We make conveyor drives and sell them through dealers to builders of parcel centres and food plants.
They ask for a hollow-shaft gearmotor with brake and encoder that can be hosed down every day.

1. Output: 1.05 kW, that is 48.1 Nm at 208 rpm, continuous, both ways, in air up to 40 °C. Peak torque 120 Nm.
2. The line controls count motor turns and are set for a ratio of 10.08. Keep it.
3. The front end of the hollow shaft must carry a radial load of 3,000 N.
4. It mounts on a DIN 42948 C140 face: spigot 95 mm, four M8 on a 115 mm circle. The machine shaft is 35 mm with a 10 mm key, held by a circlip kit.
5. It runs from our 400 V inverter, which also reads a winding thermistor and feeds a 205 V DC brake. Encoder signals are 10 to 30 V on a five-pin M12 plug.
6. If the supply fails, it must hold the rated output torque.
7. IP66. Smooth outside, underside included, with no slits or screw heads below that hold dirt.
8. With the electrical connections upward, before the line's cables are plugged in: at most 245 mm wide, 410 mm high and 215 mm along the shaft.
9. The connections must also be available facing left or right, from the same parts, chosen when the unit is built.
10. At most 15 kg with oil, so that one fitter can lift it.
11. Dealers must be able to swap a unit without opening it, and to buy bearings and shaft seals by catalogue size.
12. 5,000 a year, at a factory cost of 420 euros or less.
13. We cast and machine metal, cut gears and wind motors. We cannot grind tooth flanks, and assembly is by hand at presses.

The designer's answer:

**What the numbers ask**

1. **Loads.** At 48.1 Nm and 208 rpm the output gives 1,048 W. Through 10.08 the rotor turns at about 2,100 rpm. With some 28 W for gear and seals it must give 4.9 Nm, and about 12 Nm at the 120 Nm peak. The worst bearing case is 3,000 N on the front end of the hollow shaft.

**One gear stage, with the motor on top**

2. **One helical stage.** A worm stage at about 88% would lose 1,048/0.88 − 1,048 = 143 W, too much for a smooth housing without a fan. Two helical stages would make a narrower case, but add two gears, a shaft and its bearings, against the cost aim. So 13 teeth drive 131.
3. **Motor above the output.** Beside it, the width would be 109.5 + 101 + 60 = 270.5 mm, over the 245 allowed. Above it, the unit is 219 wide.
4. **Centres of 101 mm.** The motor is 60 from its axis to its underside, and the output seal has a radius of 40. That leaves 1 mm for the rear seal to pass under the end shield.
5. **Teeth.** Module 1.25 and a 27° helix fit 144 teeth to those centres. At peak the tooth force is 120/0.0919 = 1,306 N. Over a 20 mm face that is 1,306/(20 × 1.25) = 52 N/mm²; with about 4 for form and notch, some 210 N/mm², of about 600 that case-hardened 16MnCr5 carries both ways. The pinion's positive shift thickens its roots.
6. **Unground flanks.** The teeth are hobbed and hardened. Each gear is thinned by 0.08 mm, so the output has 0.16/91.9 rad, or 6 arc minutes, of play. The wheel's bore and hub face are ground while it is chucked on its teeth, so it runs true.

**A case that closes from below**

7. **Aluminium, not stainless steel.** The gear case has about 0.15 m² of skin. At 5.5 mm that is 2.2 kg in aluminium and 6.5 kg in stainless, which would take the unit to nearly 18 kg. Aluminium also costs less and conducts the motor's heat.
8. **Bottom opening.** A case split behind the wheel would put a long seam round the washed skin and divide the bearing bores between two castings. Instead the 185.4 mm wheel goes in through a 191 mm opening below, and both output bearings sit in one through bore.
9. **One screw in the cover.** A ring of rim screws would leave heads underneath. A single M8 screw draws an inner bridge 0.3 mm down onto the cover's boss. The clamp is estimated at 3 kN, still to be tested. A rubber cap covers the screw, and a rim seal fills the joint flush with the skin.

**The output shaft**

10. **Two keyways in one tube.** The hollow shaft is C45, 50 outside and 35 inside. The wheel's key sits opposite the machine's keyway, which leaves 4.8 mm of wall under it; on the same side, 1.5 mm would remain. At peak the key's flanks see 120/0.027 = 4,440 N over 16 × 2 mm, or 140 N/mm² of the 340 or so at which C45 yields, with no help from the press fit.
11. **Bearings.** Two 6010 stand 63.5 apart. The front one takes 3,000 × 87.5/63.5 = 4.1 kN, about 4.7 kN with the rated gear forces, and about 5.5 kN with those of the 120 Nm peak.

**A short motor with tightly filled slots**

12. **Magnet motor.** A 1.1 kW induction motor alone weighs over 10 kg. Eight buried magnets and twelve tooth coils need a stack only 45 mm long. The gap shear is 4.9/(2π × 0.03075² × 0.0448) = 18 kN/m².
13. **Stator as a chain.** Each slot side holds 116 turns of 0.79 mm over the enamel, 72 of the 73 mm² there, so a winding needle would have no lane. The yoke is sheared at each slot and bends at small hinges. The stack opens, the teeth are wound in layers, and the ring is closed and shrunk into the housing.
14. **Rotor line.** The pinion's shank is pressed into a plain C45 shaft, so of these two only the pinion needs case-hardening steel. Its first land alone holds about 40 Nm, against 12. The front 6205 floats on a wave spring. The rear 6204 takes the thrust of 1,306 × tan 27° = 665 N.

**Brake, encoder and connections**

15. **Flat brake.** It is 20 mm long and made to order. A usual one of about 40 would take the length from 192 to 212 mm, leaving 3 mm. The price is a single source.
16. **Box on the end shield.** On the main housing it would need three housings. On the square end shield, three dowel holes set it upward, left or right.
17. **Leads.** Winding leads rise through a rubber bush to an eight-pole strip; brake and encoder leads use a second bush. One plug carries three phases, brake, thermistors and earth; an M12 plug carries the encoder. Slack loops let the lid be laid aside.

**Making, at 5,000 a year**

- Housing: A356, gravity die cast round a sand core, then bored. End shield: A356, gravity die cast with three slides.
- Rear cover, lid, bottom cover and bridge: A380, die cast.
- Wheel: forged, hobbed and hardened. Pinion: turned from bar, hobbed and hardened. Shafts: turned, with hardened and ground seal tracks.
- Sheets: progressive dies. Winding caps, bushes, screw cap and rim seal: moulded. Flat gaskets: die cut.
- Bought: bearings, seals, circlips, magnets, brake, plugs, terminal strip, vent and screws.

**Assembly and service**

1. Wind and close the stator, shrink it into the warmed housing and pin it. Fit the rotor seal and wave spring.
2. Build the rotor, press the end shield's bearing onto it, and guide both in together.
3. Lift the wheel in from below and press the keyed hollow shaft through it. Add spacer, bearings, shim, circlips and seals.
4. Fit bridge, cover, centre screw, cap and rim seal.
5. Fit brake, magnet wheel and encoder board, set the encoder's zero, and close the rear.
6. Wire the box, close the lid, test for leaks and fill with 0.85 litre of oil.

Output seals and bearings come out from the two ends. The brake and encoder are reached through the rear cover.

**Check against the brief**

1. Rated output: to be tested. End turns are estimated at 105 °C on a machine frame and 125 °C in still air; the thermistors trip at 130 °C, so still air leaves little. If they trip there, the stack must grow. Peak: gear and key carry it by calculation; the motor's estimated 14 Nm is to be tested.
2. Ratio: met, 131/13 = 10.08.
3. Radial load: met for strength, 5.5 kN at peak against the 6010's static 16 kN. Held without pause at rated torque, it gives the front bearing only (22/4.7)³ × 10⁶/(208 × 60) ≈ 8,200 h, under a year. That stays open: line builders must be asked for their loads and hours, and a stronger front bearing worked out within the 95 mm spigot.
4. Mounting face and bore: met, with spigot 95, four M8 on 115, bore 35, keyway 10 and circlip grooves.
5. Supply and signals: plugs and ratings match, 400 V and 10 A for the motor's 326 V and 6.42 A, 60 V for the encoder's 30; running on the inverter is to be tested.
6. Holding: missed. 5 × 10.08 = 50.4 Nm against 48.1 leaves only 5% in hand, which worn linings can use up; the hold is to be tested with them. A slip would let a sloping conveyor run back onto people, so before release the 5 Nm brake must give way to one for twice the load, as is usual for holding: 2 × 48.1/10.08 = 9.5 Nm. It will be larger; whether it fits the end shield and the 215 − 192 = 23 mm of length left, and gets by on the present coil's 15 W so that the end turns stay below 130 °C, has to be worked out with its maker.
7. Smooth underside: missed in several spots. The drain plug is sunk, but its hexagon socket is open. Under the motor, the end shield's joint has its O-ring groove 1.5 mm inside the skin, so a hairline stays open outside it; the rear cover's 1 mm lip leaves another. With the box to the left or right, one of the end shield's flank plugs and one side of the lid's joint point down. Before release, flush seals like the bottom cover's must fill the joints of end shield, rear cover and lid, and the flank plugs must be sunk like the drain, all with rubber stoppers in their sockets. That takes new moulds, and room for the seals in the thin rims has to be worked out. IP66: to be tested. Corrosion under daily hosing: not shown. The aluminium skin and the C45 shaft ends are bare; protection that stands the plants' cleaning agents has to be chosen and tried.
8. Size: width and height met, 219 × 366.5 mm. The length is 192 mm with the 5 Nm brake, and stays open until the larger one is chosen.
9. Three directions: the end shield fits in all three; the longer winding leads for left and right, which every stator must get, aren't drawn yet and are to be tested.
10. Mass: 13.5 kg estimated with the 5 Nm brake. If the oil, some 0.75 kg, isn't in that, it makes 14.25 of the 15; to be weighed full, with the larger brake.
11. Swapping by two plugs, and catalogue bearings (6010, 6205, 6204) and seals (50 × 80 × 8, 25 × 40 × 7): met.
12. Cost: not costed; that has to be done against the 420 euros before release. One gear stage, aluminium castings and the plain rotor shaft serve it.
13. Flank grinding: none needed. Lead error from hardening remains, so noise is to be tested.

One more weak spot: only 2.65 mm of bore stands before the end shield's circlip groove, where the standard asks for 3.8. The thrust shears it with 665/(π × 49.5 × 2.65) = 1.6 N/mm², against some 100 for A356, so it holds.

The model still has the 5 Nm brake and the 6010 in front, and still lacks the corrosion protection, the longer winding leads, the flush seals at end shield, rear cover and lid, the sunk flank plugs and the rubber stoppers.

design.py (build123d, millimetres) builds the pieces and their assembly, and ends with product, the parts list, where each made piece names the folder of its shop programs. Its other words: bodies: what moves as one, the first standing still; joins: how the copies of a body hold; joints: a tree, each at 0 in the pose drawn; couples: gears, screws, belts and cables; cables: drawn only; order: each copy with the way it comes from, and how far; show: about six seconds of the product at work; stands: false if it is held, hung or bolted down; mounted: what a wall, door or bench holds; part_of: the larger machine; in_place: wound, tied or threaded where it sits; yearly: how many are made in a year; spec: the ratings, loads, sizes and flows of such a product; drives: what moves each axis. Part 1 of 3:

FILE: design.py
"""Hollow-shaft gearmotor: an eight-pole magnet motor and one helical stage in a smooth wash-down housing.

Pieces on a shaft line are built with z along the shafts, pointing to the rear, and y up.
Stations (names that end in _AT) are measured rearward from the flange face.
"""

import math
from functools import cache

from build123d import *


# ---- Shaft lines
OUTPUT_HEIGHT = 110
CENTRES = 101

# ---- Gear case
CASE_HALF = 109.5
CASE_ARC = 221  # radius of the shoulders and of the bottom
SHOULDER_START = 10  # above the output axis
TOP_CORNER, BOTTOM_CORNER = 6, 8
FRONT_AT, FRONT_CROWN = 10.3, 800  # the front face bulges across its width
PARTING_AT = 54
UPPER_REAR_AT, LOWER_REAR_AT = 60, 90
SWEEP_R, SWEEP_TOP = 135, 75  # hollow sweep between the two rear faces
CASE_DRAFT = 1.2
CASE_EDGE = 3
CASE_WALL = 5.5
PAD_HALF, PAD_AT, PAD_TOP = 20, 26, 162.8  # seat of the rating plate
PLATE_W, PLATE_L, PLATE_T = 34, 22, 0.5
CAST_STOCK = 1.5

# ---- Output flange: DIN 42948 C140 (IEC B14)
FLANGE_PCD, FLANGE_THREAD, FLANGE_THREAD_L, FLANGE_SINK_D = 115, 8, 13, 9
SPIGOT_D, SPIGOT_H = 95, 3
BOSS_D, BOSS_DRAFT = 107, 5
LUG_REACH, LUG_TIP, LUG_ROOT = 67, 18, 24
LUG_BACKING_D = 19  # keeps the blind threads out of the oil
REAR_BOSS_D = 94

# ---- Motor section, square with bulged sides
MOTOR_HALF, MOTOR_ARC, MOTOR_CORNER = 60, 280, 6
JOINT_AT = 101
NECK_BLEND = 2
PILOT_D, PILOT_END_AT = 110, 125  # centres the end shield
DOWEL_D, DOWEL_L, DOWEL_SPOT = 3, 10, (50.5, -33)  # clocks it
BOX_TURNS = (0, 90, -90)  # the end shield goes on with its terminal box on top or to either side
STATOR_PIN_L, STATOR_PIN_AT, STATOR_PIN_TOP = 6, 112, 54.7  # keys the stator through the pilot, under the end shield
TIE_PITCH, TIE_THREAD, TIE_L, TIE_GRIP, TIE_SINK_D = 89, 5, 25, 14, 10
PARTITION_AT = 48

# ---- Oil ports, DIN 3852 M10x1: vent and filler in the rear wall, drain flush in the lowest line of the bottom cover
OIL_THREAD, PLUG_PITCH, PLUG_L, PORT_BOSS_D, PORT_BOSS_H = 10, 1, 8, 18, 3
VENT_SPOT, DRAIN_SPOT = (80, 78), (0, 32.5)
DRAIN_PLUG_IN, DRAIN_BOSS_D, DRAIN_BOSS_H, DRAIN_SLOT = 0.6, 17, 8.6, 3  # the slot lets the last oil through the boss

# ---- Bottom opening, hygienic cover and bridge
LEDGE_DROP, LEDGE_T, LEDGE_W = 78, 6, 6
POCKET_HALF, POCKET_REAR_AT, POCKET_CORNER, APRON = 101.5, 85.5, 10, 4.5
COVER_PLAY, COVER_RIM, COVER_FLOOR = 0.15, 5.5, 5
COVER_CORD, COVER_GROOVE_W, COVER_GROOVE_H = 2, 2.5, 1.55
RIM_SEAL_W, RIM_SEAL_H, RIM_SEAL_SQUEEZE = 1.8, 3, 0.2  # squeezed by as much on each flank, it shuts the joint flush with the skin, so that no slit holds dirt
BRIDGE_AT, BRIDGE_DROP, BRIDGE_SPAN = 57, 64, 174
BRIDGE_W, BRIDGE_CHANNEL, BRIDGE_FLOOR, BRIDGE_FOOT, BRIDGE_TOE = 20, 12.5, 3.5, 5.5, 11
# The central screw draws the bridge down by this gap onto the boss. All six faces that make the gap are milled, so it holds within 0.06:
# the cover is clamped with about 3 kN, and 2.2 at least, against 1.4 of O-ring and vent pressure.
COVER_BOSS_H, BRIDGE_DRAW = 13, 0.3
BRIDGE_PAD, BRIDGE_THREAD, BRIDGE_SCREW_L = 14, 5, 16
CENTRE_THREAD, CENTRE_THREAD_L, CENTRE_SCREW_L, CENTRE_HEAD_D = 8, 14, 20, 17.9
CENTRE_RING, CENTRE_GLAND_AT = (10, 1.5), 8.5  # O-ring under the screw's head, and the floor of its gland
CAP_D, CAP_H, CAP_SQUEEZE = 20, 4, 0.25

# ---- End shield and terminal box, measured from the joint
SHIELD_L, SHIELD_DRAFT, SHIELD_BAND, SHIELD_BAND_DRAFT = 69, 0.6, 64.5, 9
BOX_FRONT, BOX_REAR, BOX_TOP, BOX_HALF, BOX_CORNER = 7, 64, 83, 47, 3.5
BOX_FACE_HALF, BOX_FACET = 44, 18  # the front face breaks toward each flank at this angle
BOX_FLOOR, BOX_WALL = 58.5, 4.5
BULKHEAD_T = 4.5
SHIELD_RIM = 4.2
SHIELD_CORD, SHIELD_GROOVE_W, SHIELD_GROOVE_H, SHIELD_GROOVE_IN = 1.5, 2, 1.15, 2.5
FLANK_THREAD, FLANK_BOSS_D, FLANK_SEAT, FLANK_RISE, FLANK_BACK = 8, 13, 60.5, 37, 54.5
STRIP_BACK, STRIP_SEAT, STRIP_POLES, STRIP_PITCH, STRIP_THREAD = 40, 71, 8, 8, 2.5
EARTH_X, EARTH_BACK, EARTH_SEAT = 25, 20.5, 63.5
LEAD_WAY, LEAD_WAYS_BACK = (36, 8), (33, 52.5)  # windows to the winding and to the brake
BUSH_L, BUSH_FLANGE = 7, 1.2  # their rubber bushes
DIE_STOCK = 0.6

# ---- Rear cover and lid
GASKET_T, GASKET_SEAT, GASKET_LIP = 2, 1.5, 1  # thick enough to take up the sheet's tolerance and the covers' bow between the screws
GASKET_BULGE = 0.7  # room for the squeezed rear gasket, toward the pilot ring
CASING_THREAD, PILOT_REACH = 4, 2.5
REAR_COVER_L, REAR_COVER_WALL, REAR_COVER_SCREW_L = 7, 3, 16
DOME_D, DOME_H = 84, 7  # room for the encoder
REAR_SCREW_PITCH = (66, 100)
LID_H, LID_BAND, LID_TAPER, LID_WALL, LID_EDGE = 39.5, 2.5, 5.7, 3, 0.8
LID_SCREW_PITCH, LID_SCREW_L, LID_WASHER = (78.5, 40), 50, (4.1, 7, 0.8)  # the washers seal the screw holes
LID_POST_R = 6.2  # corner posts of box and lid, which squeeze the gasket 3 wide round each screw hole
LID_RIB_PLAY = 0.6  # in the mouth of the box, which is left as cast
POWER_X, POWER_L, POWER_W, POWER_H, POWER_CAP_H = 17, 38, 21, 16, 17
POWER_SCREW_PITCH, POWER_SCREW_L, POWER_CUTOUT = 29, 10, (20, 14)
POWER_GASKET_T, POWER_GASKET_SEAT = 1, 0.8  # the seal that comes with the plug
SIGNAL_X, SIGNAL_THREAD, SIGNAL_PITCH, SIGNAL_THREAD_L = -24, 16, 1.5, 8

# ---- Gear stage
MODULE, PINION_TEETH, WHEEL_TEETH, PRESSURE_ANGLE = 1.25, 13, 131, 20
HELIX = math.degrees(math.acos(MODULE * (PINION_TEETH + WHEEL_TEETH) / 2 / CENTRES))
PROFILE_SHIFT, BACKLASH = 0.35, 0.08  # the flanks are hobbed and hardened but not ground, so with more backlash
RATIO = WHEEL_TEETH / PINION_TEETH
WHEEL_AT, WHEEL_FACE, WHEEL_WEB, WHEEL_RIM_BORE = 25, 20, 7, 165
HUB_AT, HUB_D, HUB_L, HUB_CHAMFER = 28, 72, 36, 1
FORGE_DRAFT = 7
PINION_FACE, SHANK_D, SHANK_L = 22, 14, 38
SHANK_WAIST_D, SHANK_WAIST_PAST = 13.8, 2  # the shank grips before and behind the front bearing, and doesn't swell its journal
PRESS, RING_PRESS, SHRINK_FIT = 0.025, 0.04, 0.09  # interference of wheel, pinion and rotor sheets, of the stack ring, and of the stator in the warmed housing

# ---- Hollow shaft: bore H7, keyway DIN 6885-1, grooves DIN 472
SHAFT_AT, SHAFT_L, SHAFT_D, BORE_D, BORE_CHAMFER = -8, 135, 50, 35, 0.8
BORE_OVER = 0.02  # the wheel closes the bore by 0.01 and the bearings by less, so it ends in the middle of H7
TRACK_D, TRACK_CLEAR = 49.9, 1.5  # hardened seal tracks, within the seals' h11; the bearings pass over them without touching
KEYWAY_W, KEYWAY_DEPTH = 10, 3.3
BORE_GROOVE_D, BORE_GROOVE_W, BORE_GROOVE_IN = 37, 1.6, 5.3
SEAT_D, COLLAR_D = 54, 59
FRONT_SEAT_D, SEAT_STEP_AT = 53.5, 45  # the wheel's seat is stepped: its front half leads the key 9 into the hub before either half grips
WHEEL_KEY = (16, 7, 32, 4.7, 2.4)  # DIN 6885-3: width, height, length, depth in shaft and in hub
SEAL_W, SEAL_MARKS = 8, 24

# ---- Bearings (bore, outside, width) and circlips (thickness, groove diameter, groove width, back, lug)
OUTPUT_BEARING, FRONT_BEARING, REAR_BEARING = (50, 80, 16), (25, 52, 15), (20, 47, 14)
OUTPUT_CLIP = (2.5, 83.5, 2.65, 7, 8.5)
SHIELD_CLIP = (1.75, 49.5, 1.85, 4.4, 6.4)  # 2.65 of bore stands before its groove, not the standard's 3.8; the thrust is 700 N at most
ROTOR_CLIP = (1.2, 19, 1.3, 2.6, 4)
CLIP_BITE = 0.02  # a circlip springs against the floor of its groove
JOURNAL_GRIP, SEAT_GRIP = 0.01, 0.02  # journals k5, output seats M7
SHIM_BORE, SHIM_T = 63, 0.5
OUTPUT_FRONT_AT, OUTPUT_REAR_AT = 8, 71.5
ROTOR_SEAL, ROTOR_SEAL_AT = (25, 40, 7), 50
ROTOR_TRACK_D = 24.9  # within the seal's h11; the front bearing passes over it without touching
WAVE_AT, WAVE_H, WAVE_BITE = 58, 2.4, 0.3
FRONT_BEARING_AT, REAR_BEARING_AT = WAVE_AT + WAVE_H, 130.5
FRONT_BOSS_D, FRONT_BOSS_END_AT, SHIELD_BOSS_D, SHIELD_BOSS_AT = 60, 76.5, 56, 126

# ---- Motor
SHEET, SHEETS, STACK_AT = 0.5, 90, 79
STACK_L = SHEET * SHEETS
STATOR_SHEET, STATOR_LAYERS = 0.35, 128
STATOR_L = STATOR_SHEET * STATOR_LAYERS
STATOR_D, STATOR_BORE, AIR_GAP, SLOTS = 104, 62, 0.5, 12
TOOTH_W, SLOT_IN, SLOT_OUT, SLOT_MOUTH, SLOT_CORNER = 8.4, 32.6, 47, 2, 0.6
# The stator is a chain of twelve teeth. Its yoke is sheared from each slot to a hinge hole, and right through at one slot: the stack is opened out,
# each tooth is wound in layers from all sides, and the chain is closed again and shrunk in. The sheared joints have no width.
HINGE_D, HINGE_PCD, OPEN_NOTCH_D = 1, 102.2, 2.8
TURNS, WIRE_D = 116, 0.71  # 0.79 over the enamel: 72 mm2 in square layers, in the 73 mm2 of a coil side
LINER_T, COIL_PLAY = 0.25, 0.02
INSULATOR_D, INSULATOR_BORE, INSULATOR_T, INSULATOR_GAP, END_TURN = 98, 62.6, 3, 0.4, 7  # caps and liners give 3 of creepage to the iron
POLES, MAGNET_W, MAGNET_T, MAGNET_IN, GLUE_GAP = 8, 18, 4, 24.3, 0.05
MAGNET_L = STACK_L - SHEET  # no longer than the shortest stack
STACK_RING_D, STACK_RING_L = 34, 3.5  # pressed on until it bears, whatever the stack's length
ROTOR_SEAT_D, ROTOR_COLLAR_D = 26, 31
END_DISC_D, END_DISC_BORE, END_DISC_T = 60, 26.1, 1  # they slip on, and are clamped with the stack
STACK_KEY_W, STACK_KEY_DEPTH, STACK_KEY_PLAY = 5, 2, 0.1  # a tab of each rotor sheet runs in this groove of the shaft
ROTOR_SHAFT_AT = 48.5

# ---- Brake and encoder
BRAKE_AT, BRAKE_D, BRAKE_L, BRAKE_PCD, BRAKE_BORE = 147.5, 85, 20, 75, 15
BRAKE_THREAD, BRAKE_SCREW_L, BRAKE_SINK, BRAKE_HUB_AT = 4, 25, 3, 148
BRAKE_HUB_PLAY = 0.4  # to the shaft's shoulder and to the magnet wheel: the hub floats on its key, and the rotor's end play can't lift the disc
BRAKE_KEY = (5, 5, 12, 3, 2.3)  # DIN 6885 A
ROTOR_END_AT, STUD_THREAD, STUD_L, STUD_RELIEF = 163.5, 6, 10, 2
MAGNET_WHEEL_FLATS, MAGNET_WHEEL_L, SENSE_MAGNET = 17, 9.8, (6, 2.5)
BOARD_D, BOARD_T, BOARD_PCD, BOARD_THREAD, STANDOFF_L = 62, 1.6, 52, 3, 8

# ---- Sizes that follow
ROTOR_HEIGHT = OUTPUT_HEIGHT + CENTRES
STACK_END_AT = STACK_AT + STACK_L
PINION_AT = WHEEL_AT - (PINION_FACE - WHEEL_FACE) / 2
OUTPUT_SEAT_D = OUTPUT_BEARING[1] - SEAT_GRIP
OUTPUT_GROOVES_AT = (OUTPUT_FRONT_AT - OUTPUT_CLIP[2], OUTPUT_REAR_AT + OUTPUT_BEARING[2] + SHIM_T)
ROTOR_CLIP_AT = REAR_BEARING_AT + REAR_BEARING[2]
STATOR_END_AT = STACK_AT + STATOR_L
BRAKE_FACE = BRAKE_AT - JOINT_AT
BOARD_AT = BRAKE_AT + BRAKE_L + STANDOFF_L
BRIDGE_H = OUTPUT_HEIGHT - BRIDGE_DROP - COVER_BOSS_H - BRIDGE_DRAW
BOX_MIDDLE = (BOX_FRONT + BOX_REAR) / 2
CLEARANCE = {2.5: 2.9, 3: 3.4, 4: 4.5, 5: 5.5, 8: 9}
PITCH = {2.5: 0.45, 3: 0.5, 4: 0.7, 5: 0.8, 6: 1, 8: 1.25}
UP, DOWN = (Align.CENTER, Align.CENTER, Align.MIN), (Align.CENTER, Align.CENTER, Align.MAX)


def polar(radius, angle):
    return radius * math.cos(math.radians(angle)), radius * math.sin(math.radians(angle))


def corners(width, height, y=0):
    return [(sx * width / 2, y + sy * height / 2) for sx, sy in ((1, 1), (-1, 1), (-1, -1), (1, -1))]


def tan(angle):
    return math.tan(math.radians(angle))


FLANGE_HOLES = [polar(FLANGE_PCD / 2, 90 * k) for k in range(4)]
DOWEL_HOLES = [tuple(Vector(DOWEL_SPOT).rotate(Axis.Z, turn))[:2] for turn in BOX_TURNS]
BRAKE_HOLES = [polar(BRAKE_PCD / 2, 30 + 120 * k) for k in range(3)]
BOARD_HOLES = [polar(BOARD_PCD / 2, 30 + 120 * k) for k in range(3)]
STRIP_HOLES = [side * (STRIP_POLES / 2 - 1) * STRIP_PITCH for side in (1, -1)]
VENT_AT = UPPER_REAR_AT + PORT_BOSS_H


# ================================================================ Shared features
def level(z):
    return Plane.XY.offset(z)


def plan(height):
    """A level plane in a shaft-line piece: its y runs rearward and its normal points down."""
    return Plane.XZ.offset(-height)


def drafted(sketch, plane, depth, angle, edge=0):
    """The sketch drawn out from a plane, narrowing as it goes, with its far edge rounded; a negative depth goes against the normal."""
    with BuildPart() as body:
        extrude(sketch, amount=depth, dir=(0, 0, 1))
        draft(body.faces().filter_by(lambda f: abs(f.normal_at().Z) < 0.5), Plane.XY, math.copysign(angle, depth))
        if edge:
            fillet(body.faces().sort_by(Axis.Z)[-1 if depth > 0 else 0].edges(), edge)
    return plane * body.part


def disc(d):
    with BuildSketch() as outline:
        Circle(d / 2)
    return outline.sketch


def hexagon(across_flats):
    with BuildSketch() as outline:
        RegularPolygon(across_flats / 2, 6, major_radius=False)
    return outline.sketch


def rounded(width, height, radius):
    with BuildSketch() as outline:
        RectangleRounded(width, height, radius)
    return outline.sketch


def half_section(points):
    """The (radius, z) outline of a round piece, ready to revolve about z."""
    with BuildSketch(Plane.XZ) as section:
        with BuildLine():
            Polyline(*points, close=True)
        make_face()
    return section.sketch


def bore(points, y=0):
    """The room that a stepped bore takes, from its (radius, z) outline."""
    with BuildPart() as room:
        revolve(half_section([(0, points[0][1]), *points, (0, points[-1][1])]), Axis.Z)
    return Pos(0, y) * room.part


def tap_drill_depth(d, length):
    return length + 3 * PITCH[d]


def tapped(d, length):
    """A blind tapped hole that runs down from z = 0: the thread at its major diameter, then the drilled lead."""
    core, depth = (d - PITCH[d]) / 2, tap_drill_depth(d, length)
    with BuildPart() as hole:
        revolve(half_section([(0, 0), (d / 2, 0), (d / 2, -length), (core, -length), (core, -depth), (0, -depth - core * tan(20))]), Axis.Z)
    return hole.part


def reamed(d, length):
    """A blind reamed hole that runs down from z = 0, with the drilled lead below it."""
    core = d / 2 - 0.1
    with BuildPart() as hole:
        revolve(half_section([(0, 0), (d / 2, 0), (d / 2, -length), (core, -length), (core, -length - 1), (0, -length - 1 - core * tan(20))]), Axis.Z)
    return hole.part


def groove(outer, inner, depth):
    """The band between two outlines, standing on z = 0."""
    with BuildPart() as band:
        extrude(outer, amount=depth)
        extrude(inner, amount=depth, mode=Mode.SUBTRACT)
    return band.part


# ================================================================ Housing
def motor_outline(inset=0.0, corner=None):
    """The motor's section at the joint, or an outline parallel to it."""
    with BuildSketch() as outline:
        Rectangle(4 * MOTOR_HALF, 4 * MOTOR_HALF)
        for k in range(4):
            with Locations(polar(MOTOR_HALF - MOTOR_ARC, 90 * k)):
                Circle(MOTOR_ARC - inset, mode=Mode.INTERSECT)
        fillet(outline.vertices().filter_by(lambda v: min(abs(v.X), abs(v.Y)) > 1), corner or MOTOR_CORNER - inset)
    return outline.sketch


NECK_GROWTH = (JOINT_AT - PARTING_AT) * tan(CASE_DRAFT)


def neck_outline():
    """Motor neck and rear bearing boss at the parting line, blended into each other."""
    with BuildSketch() as outline:
        with Locations((0, CENTRES)):
            add(motor_outline(-NECK_GROWTH))
        Circle(REAR_BOSS_D / 2 + NECK_GROWTH)
        fillet(outline.vertices().filter_by(lambda v: v.Y > 1 and abs(math.hypot(v.X, v.Y) - REAR_BOSS_D / 2 - NECK_GROWTH) < 0.01), 4)
    return outline.sketch


def case_outline(inset):
    """The shield shape at the parting line: round bottom, straight flanks, shoulders that close in on the motor's top."""
    half, arc, top_arc = CASE_HALF - inset, CASE_ARC - inset, MOTOR_ARC + NECK_GROWTH - inset
    with BuildSketch() as outline:
        with Locations((0, SHOULDER_START)):
            Rectangle(2 * half, CASE_ARC, align=(Align.CENTER, Align.MIN))
        for side in (1, -1):
            with Locations((side * (CASE_HALF - CASE_ARC), SHOULDER_START)):
                Circle(arc, mode=Mode.INTERSECT)
        with Locations((0, SHOULDER_START)):
            Rectangle(2 * half, CASE_ARC, align=(Align.CENTER, Align.MAX))
        with Locations((0, CENTRES + MOTOR_HALF - MOTOR_ARC)):
            Circle(top_arc, mode=Mode.INTERSECT)
        with Locations((0, CASE_ARC - OUTPUT_HEIGHT)):
            Circle(arc, mode=Mode.INTERSECT)
        fillet(outline.vertices().filter_by_position(Axis.Y, CENTRES, CASE_ARC), TOP_CORNER)
        fillet(outline.vertices().filter_by_position(Axis.Y, -OUTPUT_HEIGHT, 0), BOTTOM_CORNER)
    return outline.sketch


def side_outline(inset):
    """The rear of the gear case seen from the side: deep below, a hollow sweep, shallow above."""
    centre, upper, lower = UPPER_REAR_AT + SWEEP_R, UPPER_REAR_AT - inset, LOWER_REAR_AT - inset
    knee = SWEEP_TOP - math.sqrt((SWEEP_R + inset) ** 2 - (centre - lower) ** 2)
    with BuildSketch(Plane.YZ) as outline:
        with BuildLine():
            Polyline((knee, lower), (-CASE_ARC, lower), (-CASE_ARC, 0), (CASE_ARC, 0), (CASE_ARC, upper), (SWEEP_TOP, upper))
            TangentArc((SWEEP_TOP, upper), (knee, lower), tangent=(-1, 0))
        make_face()
        fillet(outline.vertices().sort_by_distance((knee, lower, 0))[0], 12 - inset)
    return outline.sketch


@cache
def gear_case(inset=0.0):
    """The gear case as one solid: its skin, or with an inset the oil room."""
    with BuildPart() as case:
        for depth in (PARTING_AT, -PARTING_AT):
            add(drafted(case_outline(inset), level(PARTING_AT), depth, CASE_DRAFT))
        extrude(side_outline(inset), amount=CASE_ARC, both=True, mode=Mode.INTERSECT)
        with Locations((0, 0, FRONT_AT + FRONT_CROWN)):
            Cylinder(FRONT_CROWN - inset, 2 * CASE_ARC, rotation=(90, 0, 0), mode=Mode.INTERSECT)
        walls = case.faces().filter_by(lambda f: abs(f.normal_at().Z) < 0.1)
        rims = [e for e in case.edges() if sum(e in f.edges() for f in walls) == 1]
        fillet(rims, CASE_EDGE)
    return case.part


def flange_outline():
    with BuildSketch() as outline:
        Circle(BOSS_D / 2)
        root = BOSS_D / 2 - 2
        with PolarLocations(0, 4):
            Polygon((root, -LUG_ROOT / 2), (LUG_REACH, -LUG_TIP / 2), (LUG_REACH, LUG_TIP / 2), (root, LUG_ROOT / 2), align=None)
        fillet(outline.vertices().filter_by(lambda v: math.hypot(v.X, v.Y) > BOSS_D / 2 + 1), 1.5)
        fillet(outline.vertices().filter_by(lambda v: math.hypot(v.X, v.Y) < BOSS_D / 2 + 1), 4)
    return outline.sketch


def pocket_outline(inset=0.0):
    """The bottom cover's seat seen from below; its front follows the crown of the front face."""
    with BuildSketch() as outline:
        with Locations((0, POCKET_REAR_AT - inset)):
            Rectangle(2 * (POCKET_HALF - inset), POCKET_REAR_AT, align=(Align.CENTER, Align.MAX))
        with Locations((0, FRONT_AT + FRONT_CROWN)):
            Circle(FRONT_CROWN - APRON - inset, mode=Mode.INTERSECT)
        fillet(outline.vertices(), POCKET_CORNER - inset)
    return outline.sketch


@cache
def housing_skin():
    """The outside of the housing as cast, solid, with stock on the faces that are machined."""
    with BuildPart() as skin:
        add(gear_case())
        add(drafted(neck_outline(), level(PARTING_AT), JOINT_AT + CAST_STOCK - PARTING_AT, CASE_DRAFT))
        roots = skin.edges().filter_by_position(Axis.Z, UPPER_REAR_AT - 0.1, UPPER_REAR_AT + 5).filter_by_position(Axis.Y, CENTRES - MOTOR_HALF, CENTRES + MOTOR_HALF)
        fillet(roots.filter_by(lambda e: e.length > 20 and abs(abs(e.center().X) - MOTOR_HALF) < 3), NECK_BLEND)
        pilot, foot = PILOT_D / 2 + CAST_STOCK, JOINT_AT + CAST_STOCK
        add(bore([(pilot + 2, foot), (pilot + 0.9, foot + 0.5), (pilot + 0.5, foot + 1.6), (pilot - 0.3, PILOT_END_AT + CAST_STOCK)], CENTRES))
        add(drafted(disc(PORT_BOSS_D + 2), Plane((*VENT_SPOT, UPPER_REAR_AT - 1)), PORT_BOSS_H + 1 + CAST_STOCK, 10))
        with BuildSketch(level(0), mode=Mode.PRIVATE) as root:
            offset(flange_outline(), 2 * FRONT_AT * tan(BOSS_DRAFT))
        add(drafted(root.sketch, level(2 * FRONT_AT), -2 * FRONT_AT - CAST_STOCK, BOSS_DRAFT))
        front = skin.faces().filter_by(GeomType.CYLINDER).sort_by(SortBy.AREA).filter_by(lambda f: f.center().Z < 2 * FRONT_AT)[-1]
        fillet(front.inner_wires()[0].edges(), 2)
        add(drafted(disc(SPIGOT_D + 3), level(0), -SPIGOT_H - CAST_STOCK, BOSS_DRAFT))
        with BuildSketch(Plane.YZ):
            fall = (PARTING_AT - PAD_AT) * tan(CASE_DRAFT)
            Polygon((PAD_TOP - 4, PAD_AT - 3), (PAD_TOP, PAD_AT), (PAD_TOP + fall, PARTING_AT), (PAD_TOP - 4, PARTING_AT + 8), align=None)
        extrude(amount=PAD_HALF, both=True)
    return skin.part


@cache
def oil_room():
    """What the sand core leaves open: the gear space, the output bores and the bottom opening."""
    wall_at, boss_end = UPPER_REAR_AT - CASE_WALL, OUTPUT_FRONT_AT + OUTPUT_BEARING[2]
    with BuildPart() as room:
        add(gear_case(CASE_WALL))
        with Locations(plan(LEDGE_T - LEDGE_DROP)):
            Box(2 * CASE_ARC, 2 * CASE_ARC, CASE_ARC, align=UP, mode=Mode.SUBTRACT)
        add(drafted(disc(REAR_BOSS_D + 2), level(FRONT_AT), boss_end - FRONT_AT, 3), mode=Mode.SUBTRACT)
        for x, y in FLANGE_HOLES:
            add(drafted(disc(LUG_BACKING_D + 3), Plane((x, y, FRONT_AT)), boss_end - 1 - FRONT_AT, 5), mode=Mode.SUBTRACT)
        add(drafted(disc(REAR_BOSS_D + 1), level(LOWER_REAR_AT), OUTPUT_REAR_AT - 0.5 - LOWER_REAR_AT, 2), mode=Mode.SUBTRACT)
        add(drafted(disc(ROTOR_SEAL[1] + 13), Plane((0, CENTRES, wall_at + 1)), PARTITION_AT - wall_at - 1, 10), mode=Mode.SUBTRACT)
        with BuildSketch(plan(-BRIDGE_DROP - CAST_STOCK)):
            with Locations(*[(side * (BRIDGE_SPAN / 2 + BRIDGE_PAD), BRIDGE_AT) for side in (1, -1)]):
                SlotCenterToCenter(2 * BRIDGE_PAD, BRIDGE_PAD)
        extrude(amount=-BRIDGE_PAD - CAST_STOCK, mode=Mode.SUBTRACT)
        add(bore([(OUTPUT_BEARING[1] / 2 - CAST_STOCK, z) for z in (-SPIGOT_H - CAST_STOCK, JOINT_AT + CAST_STOCK)]))
        add(bore([(OUTPUT_BEARING[1] / 2 + 1.5, z) for z in (WHEEL_AT, OUTPUT_REAR_AT - 0.5)]))  # clears the wheel's hub
        extrude(plan(LEDGE_T + 1 - LEDGE_DROP) * pocket_outline(LEDGE_W), amount=OUTPUT_HEIGHT - LEDGE_DROP + LEDGE_T + 1)
        extrude(plan(-LEDGE_DROP - CAST_STOCK) * pocket_outline(CAST_STOCK), amount=OUTPUT_HEIGHT - LEDGE_DROP)
    return room.part


def stator_pocket():
    """The motor pocket as the die forms it, round the boss of the front bearing."""
    mouth, top = STATOR_D / 2 - 1.2, PILOT_END_AT + CAST_STOCK
    floor = mouth - (top - UPPER_REAR_AT) * tan(1.5)
    boss, seat, seal = FRONT_BOSS_D / 2, FRONT_BEARING[1] / 2 - CAST_STOCK, ROTOR_SEAL[1] / 2 - CAST_STOCK
    return bore([(seal - 4.5, PARTITION_AT), (seal - 4, ROTOR_SEAL_AT + CAST_STOCK), (seal - 0.4, ROTOR_SEAL_AT + CAST_STOCK), (seal, WAVE_AT + CAST_STOCK),
                 (seat - 0.5, WAVE_AT + CAST_STOCK), (seat, FRONT_BOSS_END_AT), (boss, FRONT_BOSS_END_AT), (boss + 0.6, UPPER_REAR_AT + 2), (boss + 2.6, UPPER_REAR_AT),
                 (floor - 2, UPPER_REAR_AT), (floor + 0.05, UPPER_REAR_AT + 2), (mouth, top)], CENTRES)


@cache
def housing_casting():
    with BuildPart() as casting:
        add(housing_skin())
        add(oil_room(), mode=Mode.SUBTRACT)
        add(stator_pocket(), mode=Mode.SUBTRACT)
    return casting.part


LEAD_IN, PILOT_PLAY = 0.6, 0.16  # the shrunk-in stator swells the pilot by 0.07
SEAL_LIP_D = ROTOR_SEAL[1] - 8
TIE_THREAD_L = TIE_L - TIE_GRIP + 2


def make_housing():
    seat, (_, clip_d, clip_w, *_) = OUTPUT_SEAT_D / 2, OUTPUT_CLIP
    with BuildPart() as housing:
        add(housing_casting())
        # flange face and spigot
        spigot = SPIGOT_D / 2
        revolve(half_section([(0, -10), (0, -SPIGOT_H), (spigot - LEAD_IN, -SPIGOT_H), (spigot, LEAD_IN - SPIGOT_H), (spigot, 0), (CASE_HALF, 0), (CASE_HALF, -10)]), Axis.Z, mode=Mode.SUBTRACT)
        with Locations(Plane.XY.rotated((180, 0, 0))):
            with Locations(*FLANGE_HOLES):
                add(tapped(FLANGE_THREAD, FLANGE_THREAD_L), mode=Mode.SUBTRACT)
                Cone(0, FLANGE_SINK_D / 2, FLANGE_SINK_D / 2, align=DOWN, mode=Mode.SUBTRACT)
        # joint face and pilot
        pilot = (PILOT_D - PILOT_PLAY) / 2
        with Locations((0, CENTRES)):
            add(bore([(2 * CENTRES, JOINT_AT), (2 * CENTRES, PILOT_END_AT + 5)]) - bore([(pilot, JOINT_AT), (pilot, PILOT_END_AT - LEAD_IN), (pilot - LEAD_IN, PILOT_END_AT)]), mode=Mode.SUBTRACT)
        with Locations(*[(x, y, JOINT_AT) for x, y in corners(TIE_PITCH, TIE_PITCH, CENTRES)]):
            add(tapped(TIE_THREAD, TIE_THREAD_L), mode=Mode.SUBTRACT)
        with Locations((DOWEL_SPOT[0], CENTRES + DOWEL_SPOT[1], JOINT_AT)):
            add(reamed(DOWEL_D, DOWEL_L / 2 + 1), mode=Mode.SUBTRACT)
        # both output bearing seats in line, with their circlip grooves
        add(bore([(seat + LEAD_IN, -SPIGOT_H), (seat, LEAD_IN - SPIGOT_H), (seat, JOINT_AT - LEAD_IN), (seat + LEAD_IN, JOINT_AT)]), mode=Mode.SUBTRACT)
        for at in OUTPUT_GROOVES_AT:
            add(bore([(clip_d / 2, at), (clip_d / 2, at + clip_w)]), mode=Mode.SUBTRACT)
        # stator seat, bearing seat and seal seat
        stator, bearing, seal = STATOR_D / 2, FRONT_BEARING[1] / 2, ROTOR_SEAL[1] / 2
        add(bore([(stator, STACK_AT), (stator, PILOT_END_AT - LEAD_IN), (stator + LEAD_IN, PILOT_END_AT)], CENTRES), mode=Mode.SUBTRACT)
        add(bore([(SEAL_LIP_D / 2, PARTITION_AT - 1), (SEAL_LIP_D / 2, ROTOR_SEAL_AT), (seal, ROTOR_SEAL_AT), (seal, WAVE_AT - LEAD_IN), (seal + LEAD_IN, WAVE_AT), (bearing, WAVE_AT),
                  (bearing, FRONT_BOSS_END_AT - LEAD_IN), (bearing + LEAD_IN, FRONT_BOSS_END_AT)], CENTRES), mode=Mode.SUBTRACT)
        with Locations(Location((0, CENTRES + stator, STATOR_PIN_AT), (-90, 0, 0))):
            Cylinder(DOWEL_D / 2, 2 * STATOR_PIN_L, mode=Mode.SUBTRACT)
        # vent port
        with Locations((*VENT_SPOT, VENT_AT)):
            Cylinder(PORT_BOSS_D / 2 + 1, CAST_STOCK + 1, align=UP, mode=Mode.SUBTRACT)
            Cylinder(OIL_THREAD / 2, PORT_BOSS_H + CASE_WALL + 2, align=DOWN, mode=Mode.SUBTRACT)
        # seat of the bottom cover, pads of the bridge
        extrude(plan(-LEDGE_DROP) * pocket_outline(), amount=OUTPUT_HEIGHT, mode=Mode.SUBTRACT)
        extrude(plan(-BRIDGE_DROP) * pocket_outline(LEDGE_W) & plan(-BRIDGE_DROP) * Pos(0, BRIDGE_AT) * rounded(2 * CASE_ARC, 2 * BRIDGE_PAD, 1), amount=CAST_STOCK + 1, mode=Mode.SUBTRACT)
        with Locations(plan(-BRIDGE_DROP)):
            with Locations(*[(side * BRIDGE_SPAN / 2, BRIDGE_AT) for side in (1, -1)]):
                Cylinder(BRIDGE_THREAD / 2, BRIDGE_PAD + 1, align=DOWN, mode=Mode.SUBTRACT)
    return housing.part


# ================================================================ End shield with the terminal box
SHIELD_END_INSET = SHIELD_BAND * tan(SHIELD_DRAFT) + (SHIELD_L - SHIELD_BAND) * tan(SHIELD_BAND_DRAFT)
BULKHEAD = BRAKE_FACE - CAST_STOCK - BULKHEAD_T
PILOT_DEPTH = PILOT_END_AT - JOINT_AT + 1
BOSS_FRONT, BEARING_FLOOR, BEARING_LIP_D = SHIELD_BOSS_AT - JOINT_AT, ROTOR_CLIP_AT - JOINT_AT, 41
SHIELD_GROOVE_AT = REAR_BEARING_AT - SHIELD_CLIP[2] - JOINT_AT
BRAKE_THREAD_L, STRIP_THREAD_L, EARTH_THREAD_L = 10, 7, 9
LID_HOLES = corners(*LID_SCREW_PITCH)
MOUTH_X, MOUTH_Y = BOX_HALF - BOX_WALL, (BOX_REAR - BOX_FRONT) / 2 - BOX_WALL
CASING_THREAD_L, DOWEL_PLAY = 12, 0.1


def flank_plane(side):
    return Plane((side * FLANK_SEAT, FLANK_RISE, FLANK_BACK), x_dir=(0, 1, 0), z_dir=(side, 0, 0))


@cache
def shield_skin():
    """The outside of the end shield; the flanks of the motor run on up the sides of the box."""
    with BuildSketch() as flanks:
        Rectangle(4 * MOTOR_HALF, BOX_TOP + 10, align=(Align.CENTER, Align.MIN))
        for side in (1, -1):
            with Locations((side * (MOTOR_HALF - MOTOR_ARC), 0)):
                Circle(MOTOR_ARC, mode=Mode.INTERSECT)
    with BuildPart() as box:
        with BuildSketch(plan(BOX_TOP + CAST_STOCK)):
            half = [(BOX_FACE_HALF, BOX_FRONT), (BOX_FACE_HALF + 20, BOX_FRONT + 20 * tan(BOX_FACET)), (BOX_FACE_HALF + 20, BOX_REAR)]
            Polygon(*half, *[(-x, y) for x, y in half[::-1]], align=None)
        extrude(amount=BOX_TOP - 45)
        draft(box.faces().filter_by(lambda f: f.normal_at().Z < -0.5), plan(BOX_TOP), -1)
        add(drafted(flanks.sketch, Plane.XY, SHIELD_L, SHIELD_DRAFT), mode=Mode.INTERSECT)
        upright = box.edges().filter_by(lambda e: e.bounding_box().size.Y > 25 and e.center().Y > BOX_FLOOR)
        fillet(upright.filter_by(lambda e: e.center().Z < BOX_MIDDLE), 2)
        fillet(box.edges().filter_by(lambda e: e.bounding_box().size.Y > 25 and e.center().Y > BOX_FLOOR and e.center().Z > BOX_MIDDLE), BOX_CORNER)
    with BuildPart() as skin:
        add(drafted(motor_outline(), Plane.XY, SHIELD_BAND, SHIELD_DRAFT))
        add(box.part)
        extrude(motor_outline(), amount=-CAST_STOCK)
        add(drafted(motor_outline(SHIELD_BAND * tan(SHIELD_DRAFT)), level(SHIELD_BAND), SHIELD_L + CAST_STOCK - SHIELD_BAND, SHIELD_BAND_DRAFT))
        for side in (1, -1):
            add(drafted(disc(FLANK_BOSS_D + 1), flank_plane(side).offset(-5), 5 + CAST_STOCK, 6))
        fillet([skin.edges().filter_by(GeomType.BSPLINE).sort_by_distance(flank_plane(side).origin)[0] for side in (1, -1)], 1.5)
    return skin.part


def winding_room():
    """The front of the shield as cast: pilot bore, room for the end turns, and the bearing's bore in its boss."""
    pilot, boss, seat, lip = PILOT_D / 2 - CAST_STOCK, SHIELD_BOSS_D / 2, REAR_BEARING[1] / 2 - CAST_STOCK, BEARING_LIP_D / 2
    with BuildPart() as room:
        add(bore([(pilot, -CAST_STOCK), (pilot - 0.4, PILOT_DEPTH - CAST_STOCK), (pilot - 1, PILOT_DEPTH - CAST_STOCK), (pilot - 1.5, BULKHEAD - 1.5), (pilot - 3, BULKHEAD)]))
        add(bore([(boss - 0.3, BOSS_FRONT), (boss + 0.4, BULKHEAD - 1.5), (boss + 1.9, BULKHEAD)]), mode=Mode.SUBTRACT)
        add(bore([(seat, BOSS_FRONT), (seat - 0.4, BEARING_FLOOR - CAST_STOCK), (lip + 0.1, BEARING_FLOOR - CAST_STOCK), (lip - 0.1, BRAKE_FACE + CAST_STOCK)]))
        for x, y in BRAKE_HOLES:
            add(drafted(disc(10), Plane((x, y, BULKHEAD)), -4, 5), mode=Mode.SUBTRACT)
    return room.part


def brake_room():
    """The rear of the shield as cast: room for the brake, and a well for each tie screw."""
    end, floor = SHIELD_L + CAST_STOCK, BRAKE_FACE - CAST_STOCK
    with BuildSketch() as mouth:
        add(motor_outline(SHIELD_END_INSET + SHIELD_RIM, 5.5))
        with Locations(*corners(*REAR_SCREW_PITCH)):
            Circle(4.2, mode=Mode.SUBTRACT)
        fillet(mouth.vertices().filter_by(lambda v: abs(abs(v.X) - REAR_SCREW_PITCH[0] / 2) < 5), 2)
    with BuildPart() as room:
        add(drafted(mouth.sketch, level(end), floor - end, 1.5))
        add(drafted(disc(BRAKE_D + 3), level(floor), 2 * CAST_STOCK, 15), mode=Mode.SUBTRACT)
        for x, y in corners(TIE_PITCH, TIE_PITCH):
            add(drafted(disc(TIE_SINK_D + 0.9), Plane((x, y, floor)), TIE_GRIP + 1 - floor, 1.5))
    return room.part


def lead_way(outset=0.0):
    return rounded(LEAD_WAY[0] + 2 * outset, LEAD_WAY[1] + 2 * outset, 3 + outset)


def box_mouth():
    """The opening of the terminal box and of its lid: four screw posts fill the corners."""
    with BuildSketch() as mouth:
        Rectangle(2 * MOUTH_X, 2 * MOUTH_Y)
        with Locations(*[(x + math.copysign(LID_POST_R, x), y + math.copysign(LID_POST_R, y)) for x, y in LID_HOLES]):
            RectangleRounded(4 * LID_POST_R, 4 * LID_POST_R, LID_POST_R, mode=Mode.SUBTRACT)
        fillet(mouth.vertices().filter_by(lambda v: abs(v.X) > MOUTH_X - 0.1 or abs(v.Y) > MOUTH_Y - 0.1), 2)
    return mouth.sketch


def box_room():
    """The inside of the terminal box, with its posts and the two lead ways into the motor."""
    top = BOX_TOP + CAST_STOCK
    with BuildPart() as room:
        add(drafted(Pos(0, BOX_MIDDLE) * box_mouth(), plan(top), top - BOX_FLOOR, 1.5, 1.2))
        for x, back, seat in [*[(x, STRIP_BACK, STRIP_SEAT) for x in STRIP_HOLES], (EARTH_X, EARTH_BACK, EARTH_SEAT)]:
            add(drafted(Pos(x, back) * disc(9), plan(BOX_FLOOR - 1), BOX_FLOOR - 1 - seat, 3), mode=Mode.SUBTRACT)
        for back in LEAD_WAYS_BACK:
            add(drafted(Pos(0, back) * lead_way(), plan(BOX_FLOOR), 13, 2))
    return room.part


@cache
def shield_casting():
    with BuildPart() as casting:
        add(shield_skin())
        for room in (winding_room(), brake_room(), box_room()):
            add(room, mode=Mode.SUBTRACT)
    return casting.part


def make_end_shield():
    pilot, seat, (_, clip_d, clip_w, *_) = PILOT_D / 2, REAR_BEARING[1] / 2, SHIELD_CLIP
    with BuildPart() as shield:
        add(shield_casting())
        # joint face, pilot bore and seal groove
        Box(3 * MOTOR_HALF, 3 * MOTOR_HALF, 2, align=DOWN, mode=Mode.SUBTRACT)
        add(bore([(pilot + LEAD_IN, 0), (pilot, LEAD_IN), (pilot, PILOT_DEPTH)]), mode=Mode.SUBTRACT)
        add(groove(*[motor_outline(SHIELD_GROOVE_IN + side * SHIELD_GROOVE_W / 2) for side in (-1, 1)], SHIELD_GROOVE_H), mode=Mode.SUBTRACT)
        with Locations(*corners(TIE_PITCH, TIE_PITCH)):
            Cylinder(CLEARANCE[TIE_THREAD] / 2, TIE_GRIP + 1, align=UP, mode=Mode.SUBTRACT)
            add(bore([(TIE_SINK_D / 2, z) for z in (TIE_GRIP, BRAKE_FACE - CAST_STOCK)]), mode=Mode.SUBTRACT)
        with Locations(*[Location((x, y, 0), (180, 0, 0)) for x, y in DOWEL_HOLES]):
            add(reamed(DOWEL_D + DOWEL_PLAY, DOWEL_L / 2), mode=Mode.SUBTRACT)
        # bearing seat, circlip groove and brake face
        add(bore([(seat + LEAD_IN, BOSS_FRONT), (seat, BOSS_FRONT + LEAD_IN), (seat, BEARING_FLOOR)]), mode=Mode.SUBTRACT)
        add(bore([(clip_d / 2, SHIELD_GROOVE_AT + z) for z in (0, clip_w)]), mode=Mode.SUBTRACT)
        add(bore([(BRAKE_D / 2 + 2, BRAKE_FACE + z) for z in (0, 2)]), mode=Mode.SUBTRACT)
        with Locations(*[(x, y, BRAKE_FACE) for x, y in BRAKE_HOLES]):
            Cylinder(BRAKE_THREAD / 2, BRAKE_THREAD_L, align=DOWN, mode=Mode.SUBTRACT)
        # rear face
        with Locations(level(SHIELD_L)):
            Box(3 * MOTOR_HALF, 3 * MOTOR_HALF, 2, align=UP, mode=Mode.SUBTRACT)
            with Locations(*corners(*REAR_SCREW_PITCH)):
                add(tapped(CASING_THREAD, CASING_THREAD_L), mode=Mode.SUBTRACT)
        # rim of the box, lid screws, terminal strip and earth
        with Locations(Location((0, BOX_TOP, BOX_MIDDLE), (-90, 0, 0))):
            Box(3 * MOTOR_HALF, 3 * MOTOR_HALF, 2, align=UP, mode=Mode.SUBTRACT)
            with Locations(*LID_HOLES):
                add(tapped(CASING_THREAD, CASING_THREAD_L), mode=Mode.SUBTRACT)
        with Locations(*[Location((x, STRIP_SEAT, STRIP_BACK), (-90, 0, 0)) for x in STRIP_HOLES]):
            add(tapped(STRIP_THREAD, STRIP_THREAD_L), mode=Mode.SUBTRACT)
        with Locations(Location((EARTH_X, EARTH_SEAT, EARTH_BACK), (-90, 0, 0))):
            add(tapped(CASING_THREAD, EARTH_THREAD_L), mode=Mode.SUBTRACT)
        with Locations(flank_plane(1), flank_plane(-1)):
            Cylinder(FLANK_BOSS_D / 2 + 1, 2, align=UP, mode=Mode.SUBTRACT)
            Cylinder(FLANK_THREAD / 2, PLUG_L + 3, align=DOWN, mode=Mode.SUBTRACT)
    return shield.part


def lead_bush_opening():
    return drafted(lead_way(-1), level(BUSH_FLANGE), -BUSH_FLANGE - BUSH_L, 1.5)


def make_lead_bush():
    """Keeps the leads off the casting: a flange on z = 0, and below it a sleeve with a barb."""
    with BuildPart() as bush:
        add(drafted(lead_way(1), Plane.XY, BUSH_FLANGE, 3))
        add(drafted(lead_way(0.1), Plane.XY, -BUSH_L, 2))
        add(drafted(lead_way(0.25), level(-2), -1.5, 12))
        add(lead_bush_opening(), mode=Mode.SUBTRACT)
    return bush.part


# ================================================================ Rear cover, lid and their gaskets
def rear_cover_skin():
    with BuildPart() as skin:
        add(drafted(motor_outline(SHIELD_END_INSET, MOTOR_CORNER - 1), Plane.XY, REAR_COVER_L, 2))
        fillet(skin.edges().group_by(Axis.Z)[-1], CASE_EDGE)
        with Locations(level(REAR_COVER_L)):
            Cone(DOME_D / 2, DOME_D / 2 - DOME_H, DOME_H, align=UP)
        fillet(skin.edges().group_by(Axis.Z)[-1], 5)
        fillet(skin.edges().filter_by(GeomType.CIRCLE).filter_by(lambda e: abs(e.radius - DOME_D / 2) < 0.01), 3)
    return skin.part


def make_rear_cover():
    floor, pilot = REAR_COVER_L - REAR_COVER_WALL, MOTOR_HALF - SHIELD_END_INSET - SHIELD_RIM - 0.4
    with BuildPart() as cover:
        add(rear_cover_skin())
        add(drafted(motor_outline(SHIELD_END_INSET + GASKET_LIP, MOTOR_CORNER - 2), Plane.XY, GASKET_SEAT, 3), mode=Mode.SUBTRACT)
        # a pilot ring enters the shield; inside it the cover is hollow
        add(bore([(pilot - 0.8, -PILOT_REACH), (pilot - 0.2, 0.6 - PILOT_REACH), (pilot, GASKET_SEAT)]))
        inner = DOME_D / 2 - 1.5
        add(bore([(pilot - 2.4, -PILOT_REACH), (pilot - 2.8, floor - 1), (pilot - 3.8, floor), (inner, floor), (inner - DOME_H, floor + DOME_H)]), mode=Mode.SUBTRACT)
        with Locations(*corners(*REAR_SCREW_PITCH)):
            Cone(CLEARANCE[CASING_THREAD] / 2 + 0.3, CLEARANCE[CASING_THREAD] / 2, REAR_COVER_L, align=UP, mode=Mode.SUBTRACT)
    return cover.part


def rear_gasket_outline():
    with BuildSketch() as outline:
        add(motor_outline(SHIELD_END_INSET + GASKET_LIP + 0.15, MOTOR_CORNER - 2))
        Circle(MOTOR_HALF - SHIELD_END_INSET - SHIELD_RIM + GASKET_BULGE, mode=Mode.SUBTRACT)
        with Locations(*corners(*REAR_SCREW_PITCH)):
            Circle(CLEARANCE[CASING_THREAD] / 2, mode=Mode.SUBTRACT)
    return outline.sketch


def make_rear_gasket():
    with BuildPart() as gasket:
        extrude(rear_gasket_outline(), amount=GASKET_T)
    return gasket.part


def lid_outline(inset=0.0):
    return rounded(2 * (BOX_HALF - inset), BOX_REAR - BOX_FRONT - 2 * inset, BOX_CORNER - inset)


def lid_skin():
    with BuildPart() as skin:
        add(drafted(lid_outline(), Plane.XY, LID_BAND, 1))
        with BuildSketch(level(LID_BAND)):
            add(lid_outline(LID_BAND * tan(1)))
        with BuildSketch(level(LID_H)):
            lean = (LID_H - LID_BAND) * tan(LID_TAPER)
            RectangleRounded(2 * (BOX_HALF - lean), BOX_REAR - BOX_FRONT - 2 * lean, BOX_CORNER - 0.5)
        loft(ruled=True)
        fillet(skin.edges().group_by(Axis.Z)[-1], LID_EDGE)
    return skin.part


LID_RIBS = [(MOUTH_X, 0, 0), (-MOUTH_X, 0, 180), *[(x, y, math.copysign(90, y)) for x, y in corners(40, 2 * MOUTH_Y)]]

def lid_casting():
    ceiling = LID_H - LID_WALL
    with BuildPart() as room:
        add(drafted(box_mouth(), Plane.XY, ceiling, 1, 1))
        add(drafted(rounded(2 * (BOX_HALF - LID_WALL), BOX_REAR - BOX_FRONT - 2 * LID_WALL, 6), Plane.XY, ceiling, LID_TAPER, 1.2), mode=Mode.INTERSECT)
        add(drafted(disc(SIGNAL_THREAD + 8), Plane((SIGNAL_X, 0, ceiling)), LID_WALL - SIGNAL_THREAD_L, 5), mode=Mode.SUBTRACT)
    with BuildPart() as rib:
        with BuildSketch(Plane.XZ):
            face = -LID_RIB_PLAY
            Polygon((face - 0.8, -PILOT_REACH), (face - 0.1, 1 - PILOT_REACH), (face, GASKET_SEAT), (1, GASKET_SEAT), (-1.5, ceiling), (face - 3.3, ceiling), (face - 2.3, -PILOT_REACH), align=None)
        extrude(amount=3, both=True)
        add(drafted(rounded(12, 4, 1), level(ceiling), -ceiling - PILOT_REACH, 1), mode=Mode.INTERSECT)
    with BuildPart() as lid:
        add(lid_skin())
        add(drafted(lid_outline(GASKET_LIP), Plane.XY, GASKET_SEAT, 3), mode=Mode.SUBTRACT)
        add(room.part, mode=Mode.SUBTRACT)
        # six ribs reach into the box, and lead the lid onto its screw holes
        with Locations(*[Location((x, y, 0), (0, 0, turn)) for x, y, turn in LID_RIBS]):
            add(rib.part)
        add(drafted(rounded(POWER_CUTOUT[0] + 0.4, POWER_CUTOUT[1] + 0.4, 2), Plane((POWER_X, 0, ceiling)), LID_WALL, 3), mode=Mode.SUBTRACT)
        add(drafted(disc(SIGNAL_THREAD - 2.5), Plane((SIGNAL_X, 0, LID_H - SIGNAL_THREAD_L)), SIGNAL_THREAD_L, 3), mode=Mode.SUBTRACT)
        with Locations(*LID_HOLES):
            Cone(CLEARANCE[CASING_THREAD] / 2 + 1, CLEARANCE[CASING_THREAD] / 2, LID_H, align=UP, mode=Mode.SUBTRACT)
    return lid.part


POWER_HOLES = [(POWER_X + side * POWER_SCREW_PITCH / 2, 0) for side in (1, -1)]


def make_lid():
    with BuildPart() as lid:
        add(lid_casting())
        with Locations(level(LID_H)):
            with Locations(*POWER_HOLES):
                Hole(CLEARANCE[3] / 2)
            with Locations((SIGNAL_X, 0)):
                Hole(SIGNAL_THREAD / 2)
    return lid.part


def lid_gasket_outline():
    with BuildSketch() as outline:
        add(lid_outline(GASKET_LIP + 0.15))
        add(box_mouth(), mode=Mode.SUBTRACT)
        with Locations(*LID_HOLES):
            Circle(CLEARANCE[CASING_THREAD] / 2, mode=Mode.SUBTRACT)
    return outline.sketch


def make_lid_gasket():
    with BuildPart() as gasket:
        extrude(lid_gasket_outline(), amount=GASKET_T)
    return gasket.part


def make_rating_plate():
    with BuildPart() as plate:
        extrude(rounded(PLATE_W, PLATE_L, 2), amount=PLATE_T)
    return plate.part


# ================================================================ Hygienic bottom cover, bridge and cap
COVER_H = OUTPUT_HEIGHT - LEDGE_DROP
COVER_GROOVE_IN = COVER_PLAY + COVER_RIM / 2
COVER_FRAME = Plane((0, 0, OUTPUT_HEIGHT), x_dir=(-1, 0, 0), z_dir=(0, 1, 0)).location


def keel(rise):
    """All that lies above the case's round bottom, once that is raised by rise; upright, with the product's floor at z = 0."""
    with BuildPart() as body:
        for depth in (PARTING_AT, -PARTING_AT):
            add(drafted(Rot(0, 0, 90) * disc(2 * CASE_ARC), Plane((0, CASE_ARC - OUTPUT_HEIGHT + rise, PARTING_AT)), depth, CASE_DRAFT))
    return COVER_FRAME * body.part


def rim_band(outward, inward, height):
    """The rim seal's room at the mouth of the cover's seat, widened each way. It follows the curve of the bottom, and runs on below the skin."""
    with BuildPart() as band:
        with Locations(level(-1)):
            add(groove(pocket_outline(-outward), pocket_outline(RIM_SEAL_W + inward), COVER_H))
        add(keel(height), mode=Mode.SUBTRACT)
    return band.part


def bottom_cover_skin():
    """A boat that fills the housing's bottom, flush with its curve, with a rebate for the rim seal; built upright."""
    with BuildPart() as skin:
        add(drafted(pocket_outline(COVER_PLAY), level(COVER_H), -COVER_H - 1, 0.9))
        add(keel(0), mode=Mode.INTERSECT)
        add(rim_band(1, 0, RIM_SEAL_H), mode=Mode.SUBTRACT)
        extrude(level(COVER_H) * pocket_outline(COVER_PLAY), amount=DIE_STOCK)
    return skin.part


def bottom_cover_room():
    """The inside of the boat, round the boss of the central screw and the slotted boss of the drain."""
    with BuildPart() as room:
        add(drafted(pocket_outline(COVER_PLAY + COVER_RIM), level(COVER_H + DIE_STOCK), -COVER_H, 1.5))
        with Locations((0, 0, CASE_ARC)):
            Cylinder(CASE_ARC - COVER_FLOOR, 2 * CASE_ARC, rotation=(90, 0, 0), mode=Mode.INTERSECT)
        with Locations((0, BRIDGE_AT)):
            add(bore([(CAP_D / 2 + 4, 0), (CAP_D / 2 + 3.2, CAP_H + 4.5), (8, COVER_BOSS_H + DIE_STOCK)]), mode=Mode.SUBTRACT)
        fillet(room.faces().filter_by(GeomType.CYLINDER).sort_by(SortBy.AREA)[-1].edges(), 2)
        with Locations(DRAIN_SPOT):
            add(drafted(disc(DRAIN_BOSS_D + 2), Plane.XY, DRAIN_BOSS_H, 6), mode=Mode.SUBTRACT)
            add(drafted(rounded(DRAIN_BOSS_D + 5, DRAIN_SLOT + 1, 1.5), level(DRAIN_BOSS_H), COVER_FLOOR - 0.1 - DRAIN_BOSS_H, 6, 0.6))
    return room.part


def bottom_cover_casting():
    with BuildPart() as cover:
        add(bottom_cover_skin())
        add(bottom_cover_room(), mode=Mode.SUBTRACT)
        hole, sunk, gland = CLEARANCE[CENTRE_THREAD] / 2, CENTRE_HEAD_D / 2, CENTRE_RING[0] / 2 + CENTRE_RING[1]
        with Locations((0, BRIDGE_AT)):
            add(bore([(CAP_D / 2 + 0.15, -1), (CAP_D / 2, CAP_H), (sunk, CAP_H), (gland + 0.05, CAP_H + sunk - gland - 0.05), (gland, CENTRE_GLAND_AT),
                      (hole + 0.1, CENTRE_GLAND_AT), (hole, COVER_BOSS_H + DIE_STOCK)]), mode=Mode.SUBTRACT)
        with Locations(DRAIN_SPOT):
            pin = OIL_THREAD / 2 - 0.8
            add(bore([(pin, -1), (pin - 0.4, DRAIN_BOSS_H)]), mode=Mode.SUBTRACT)
    return cover.part


def make_bottom_cover():
    with BuildPart() as cover:
        add(bottom_cover_casting())
        with Locations(level(COVER_H)):
            Box(2 * CASE_ARC, 2 * CASE_ARC, 2, align=UP, mode=Mode.SUBTRACT)
        with Locations((0, BRIDGE_AT, COVER_BOSS_H)):
            Cylinder(CAP_D / 2, 2, align=UP, mode=Mode.SUBTRACT)
        with Locations(level(COVER_H - COVER_GROOVE_H)):
            add(groove(*[pocket_outline(COVER_GROOVE_IN + side * COVER_GROOVE_W / 2) for side in (-1, 1)], COVER_GROOVE_H), mode=Mode.SUBTRACT)
        with Locations(DRAIN_SPOT):
            Hole(OIL_THREAD / 2)
    return cover.part


def make_rim_seal():
    """Wider than its room by the squeeze, but for a narrower edge that leads it in."""
    with BuildPart() as seal:
        add(rim_band(-0.1, -0.1, RIM_SEAL_H))
        add(rim_band(RIM_SEAL_SQUEEZE, RIM_SEAL_SQUEEZE, RIM_SEAL_H - 0.8))
        add(keel(0), mode=Mode.INTERSECT)
    return seal.part


def bridge_casting():
    """A fish-bellied channel with stock on its back and its belly; the finished back lies on z = 0 and the belly points to +z.
    Its flanks run on past the screws, which stand on a thicker floor."""
    end, heel, boss, belly = BRIDGE_SPAN / 2 + 6.5, BRIDGE_SPAN / 2 - 7, CENTRE_THREAD, BRIDGE_H + DIE_STOCK
    with BuildPart() as channel:
        add(drafted(rounded(BRIDGE_SPAN, BRIDGE_CHANNEL, 3), Plane((boss + BRIDGE_SPAN / 2, 0, belly)), BRIDGE_FLOOR - belly, 1.5, 1))
        with BuildSketch(Plane.XZ):
            Polygon((heel - 6, BRIDGE_FLOOR), (BRIDGE_SPAN, BRIDGE_FLOOR), (BRIDGE_SPAN, BRIDGE_FOOT), (heel, BRIDGE_FOOT), align=None)
        extrude(amount=BRIDGE_W, both=True, mode=Mode.SUBTRACT)
    with BuildPart() as bridge:
        add(drafted(rounded(2 * end, BRIDGE_W, 2), level(-DIE_STOCK), belly + DIE_STOCK, 1.5))
        with BuildSketch(Plane.XZ):
            half = [(end + 1, -DIE_STOCK), (end + 1, BRIDGE_TOE), (12, belly)]
            Polygon(*half, *[(-x, z) for x, z in half[::-1]], align=None)
        extrude(amount=BRIDGE_W, both=True, mode=Mode.INTERSECT)
        with PolarLocations(0, 2):
            add(channel.part, mode=Mode.SUBTRACT)
        add(bore([(CENTRE_THREAD / 2 - 1.5, -DIE_STOCK), (CENTRE_THREAD / 2 - 0.85, belly)]), mode=Mode.SUBTRACT)
    return bridge.part


CENTRE_DRILL = 6.8


def make_bridge():
    with BuildPart() as bridge:
        add(bridge_casting())
        Box(2 * BRIDGE_SPAN, 2 * BRIDGE_W, BRIDGE_H, align=UP, mode=Mode.INTERSECT)
        with Locations(level(BRIDGE_H)):
            CounterBoreHole(CENTRE_DRILL / 2, CENTRE_THREAD / 2, CENTRE_THREAD_L)
        with GridLocations(BRIDGE_SPAN, 1, 2, 1):
            Hole(CLEARANCE[BRIDGE_THREAD] / 2)
    return bridge.part


def make_screw_cap():
    """Keeps dirt off the central screw: a rubber disc with a stem that is squeezed into the screw's socket. Its outer face lies on z = 0."""
    rim, top = CAP_D / 2 + CAP_SQUEEZE, CAP_H - 0.2
    with BuildPart() as cap:
        revolve(half_section([(0, 0), (rim, 0), (rim - 0.1, top - 0.8), (rim - 0.8, top), (2.85, top), (2.75, top + 2.3), (2.3, top + 3), (0, top + 3)]), Axis.Z)
    return cap.part
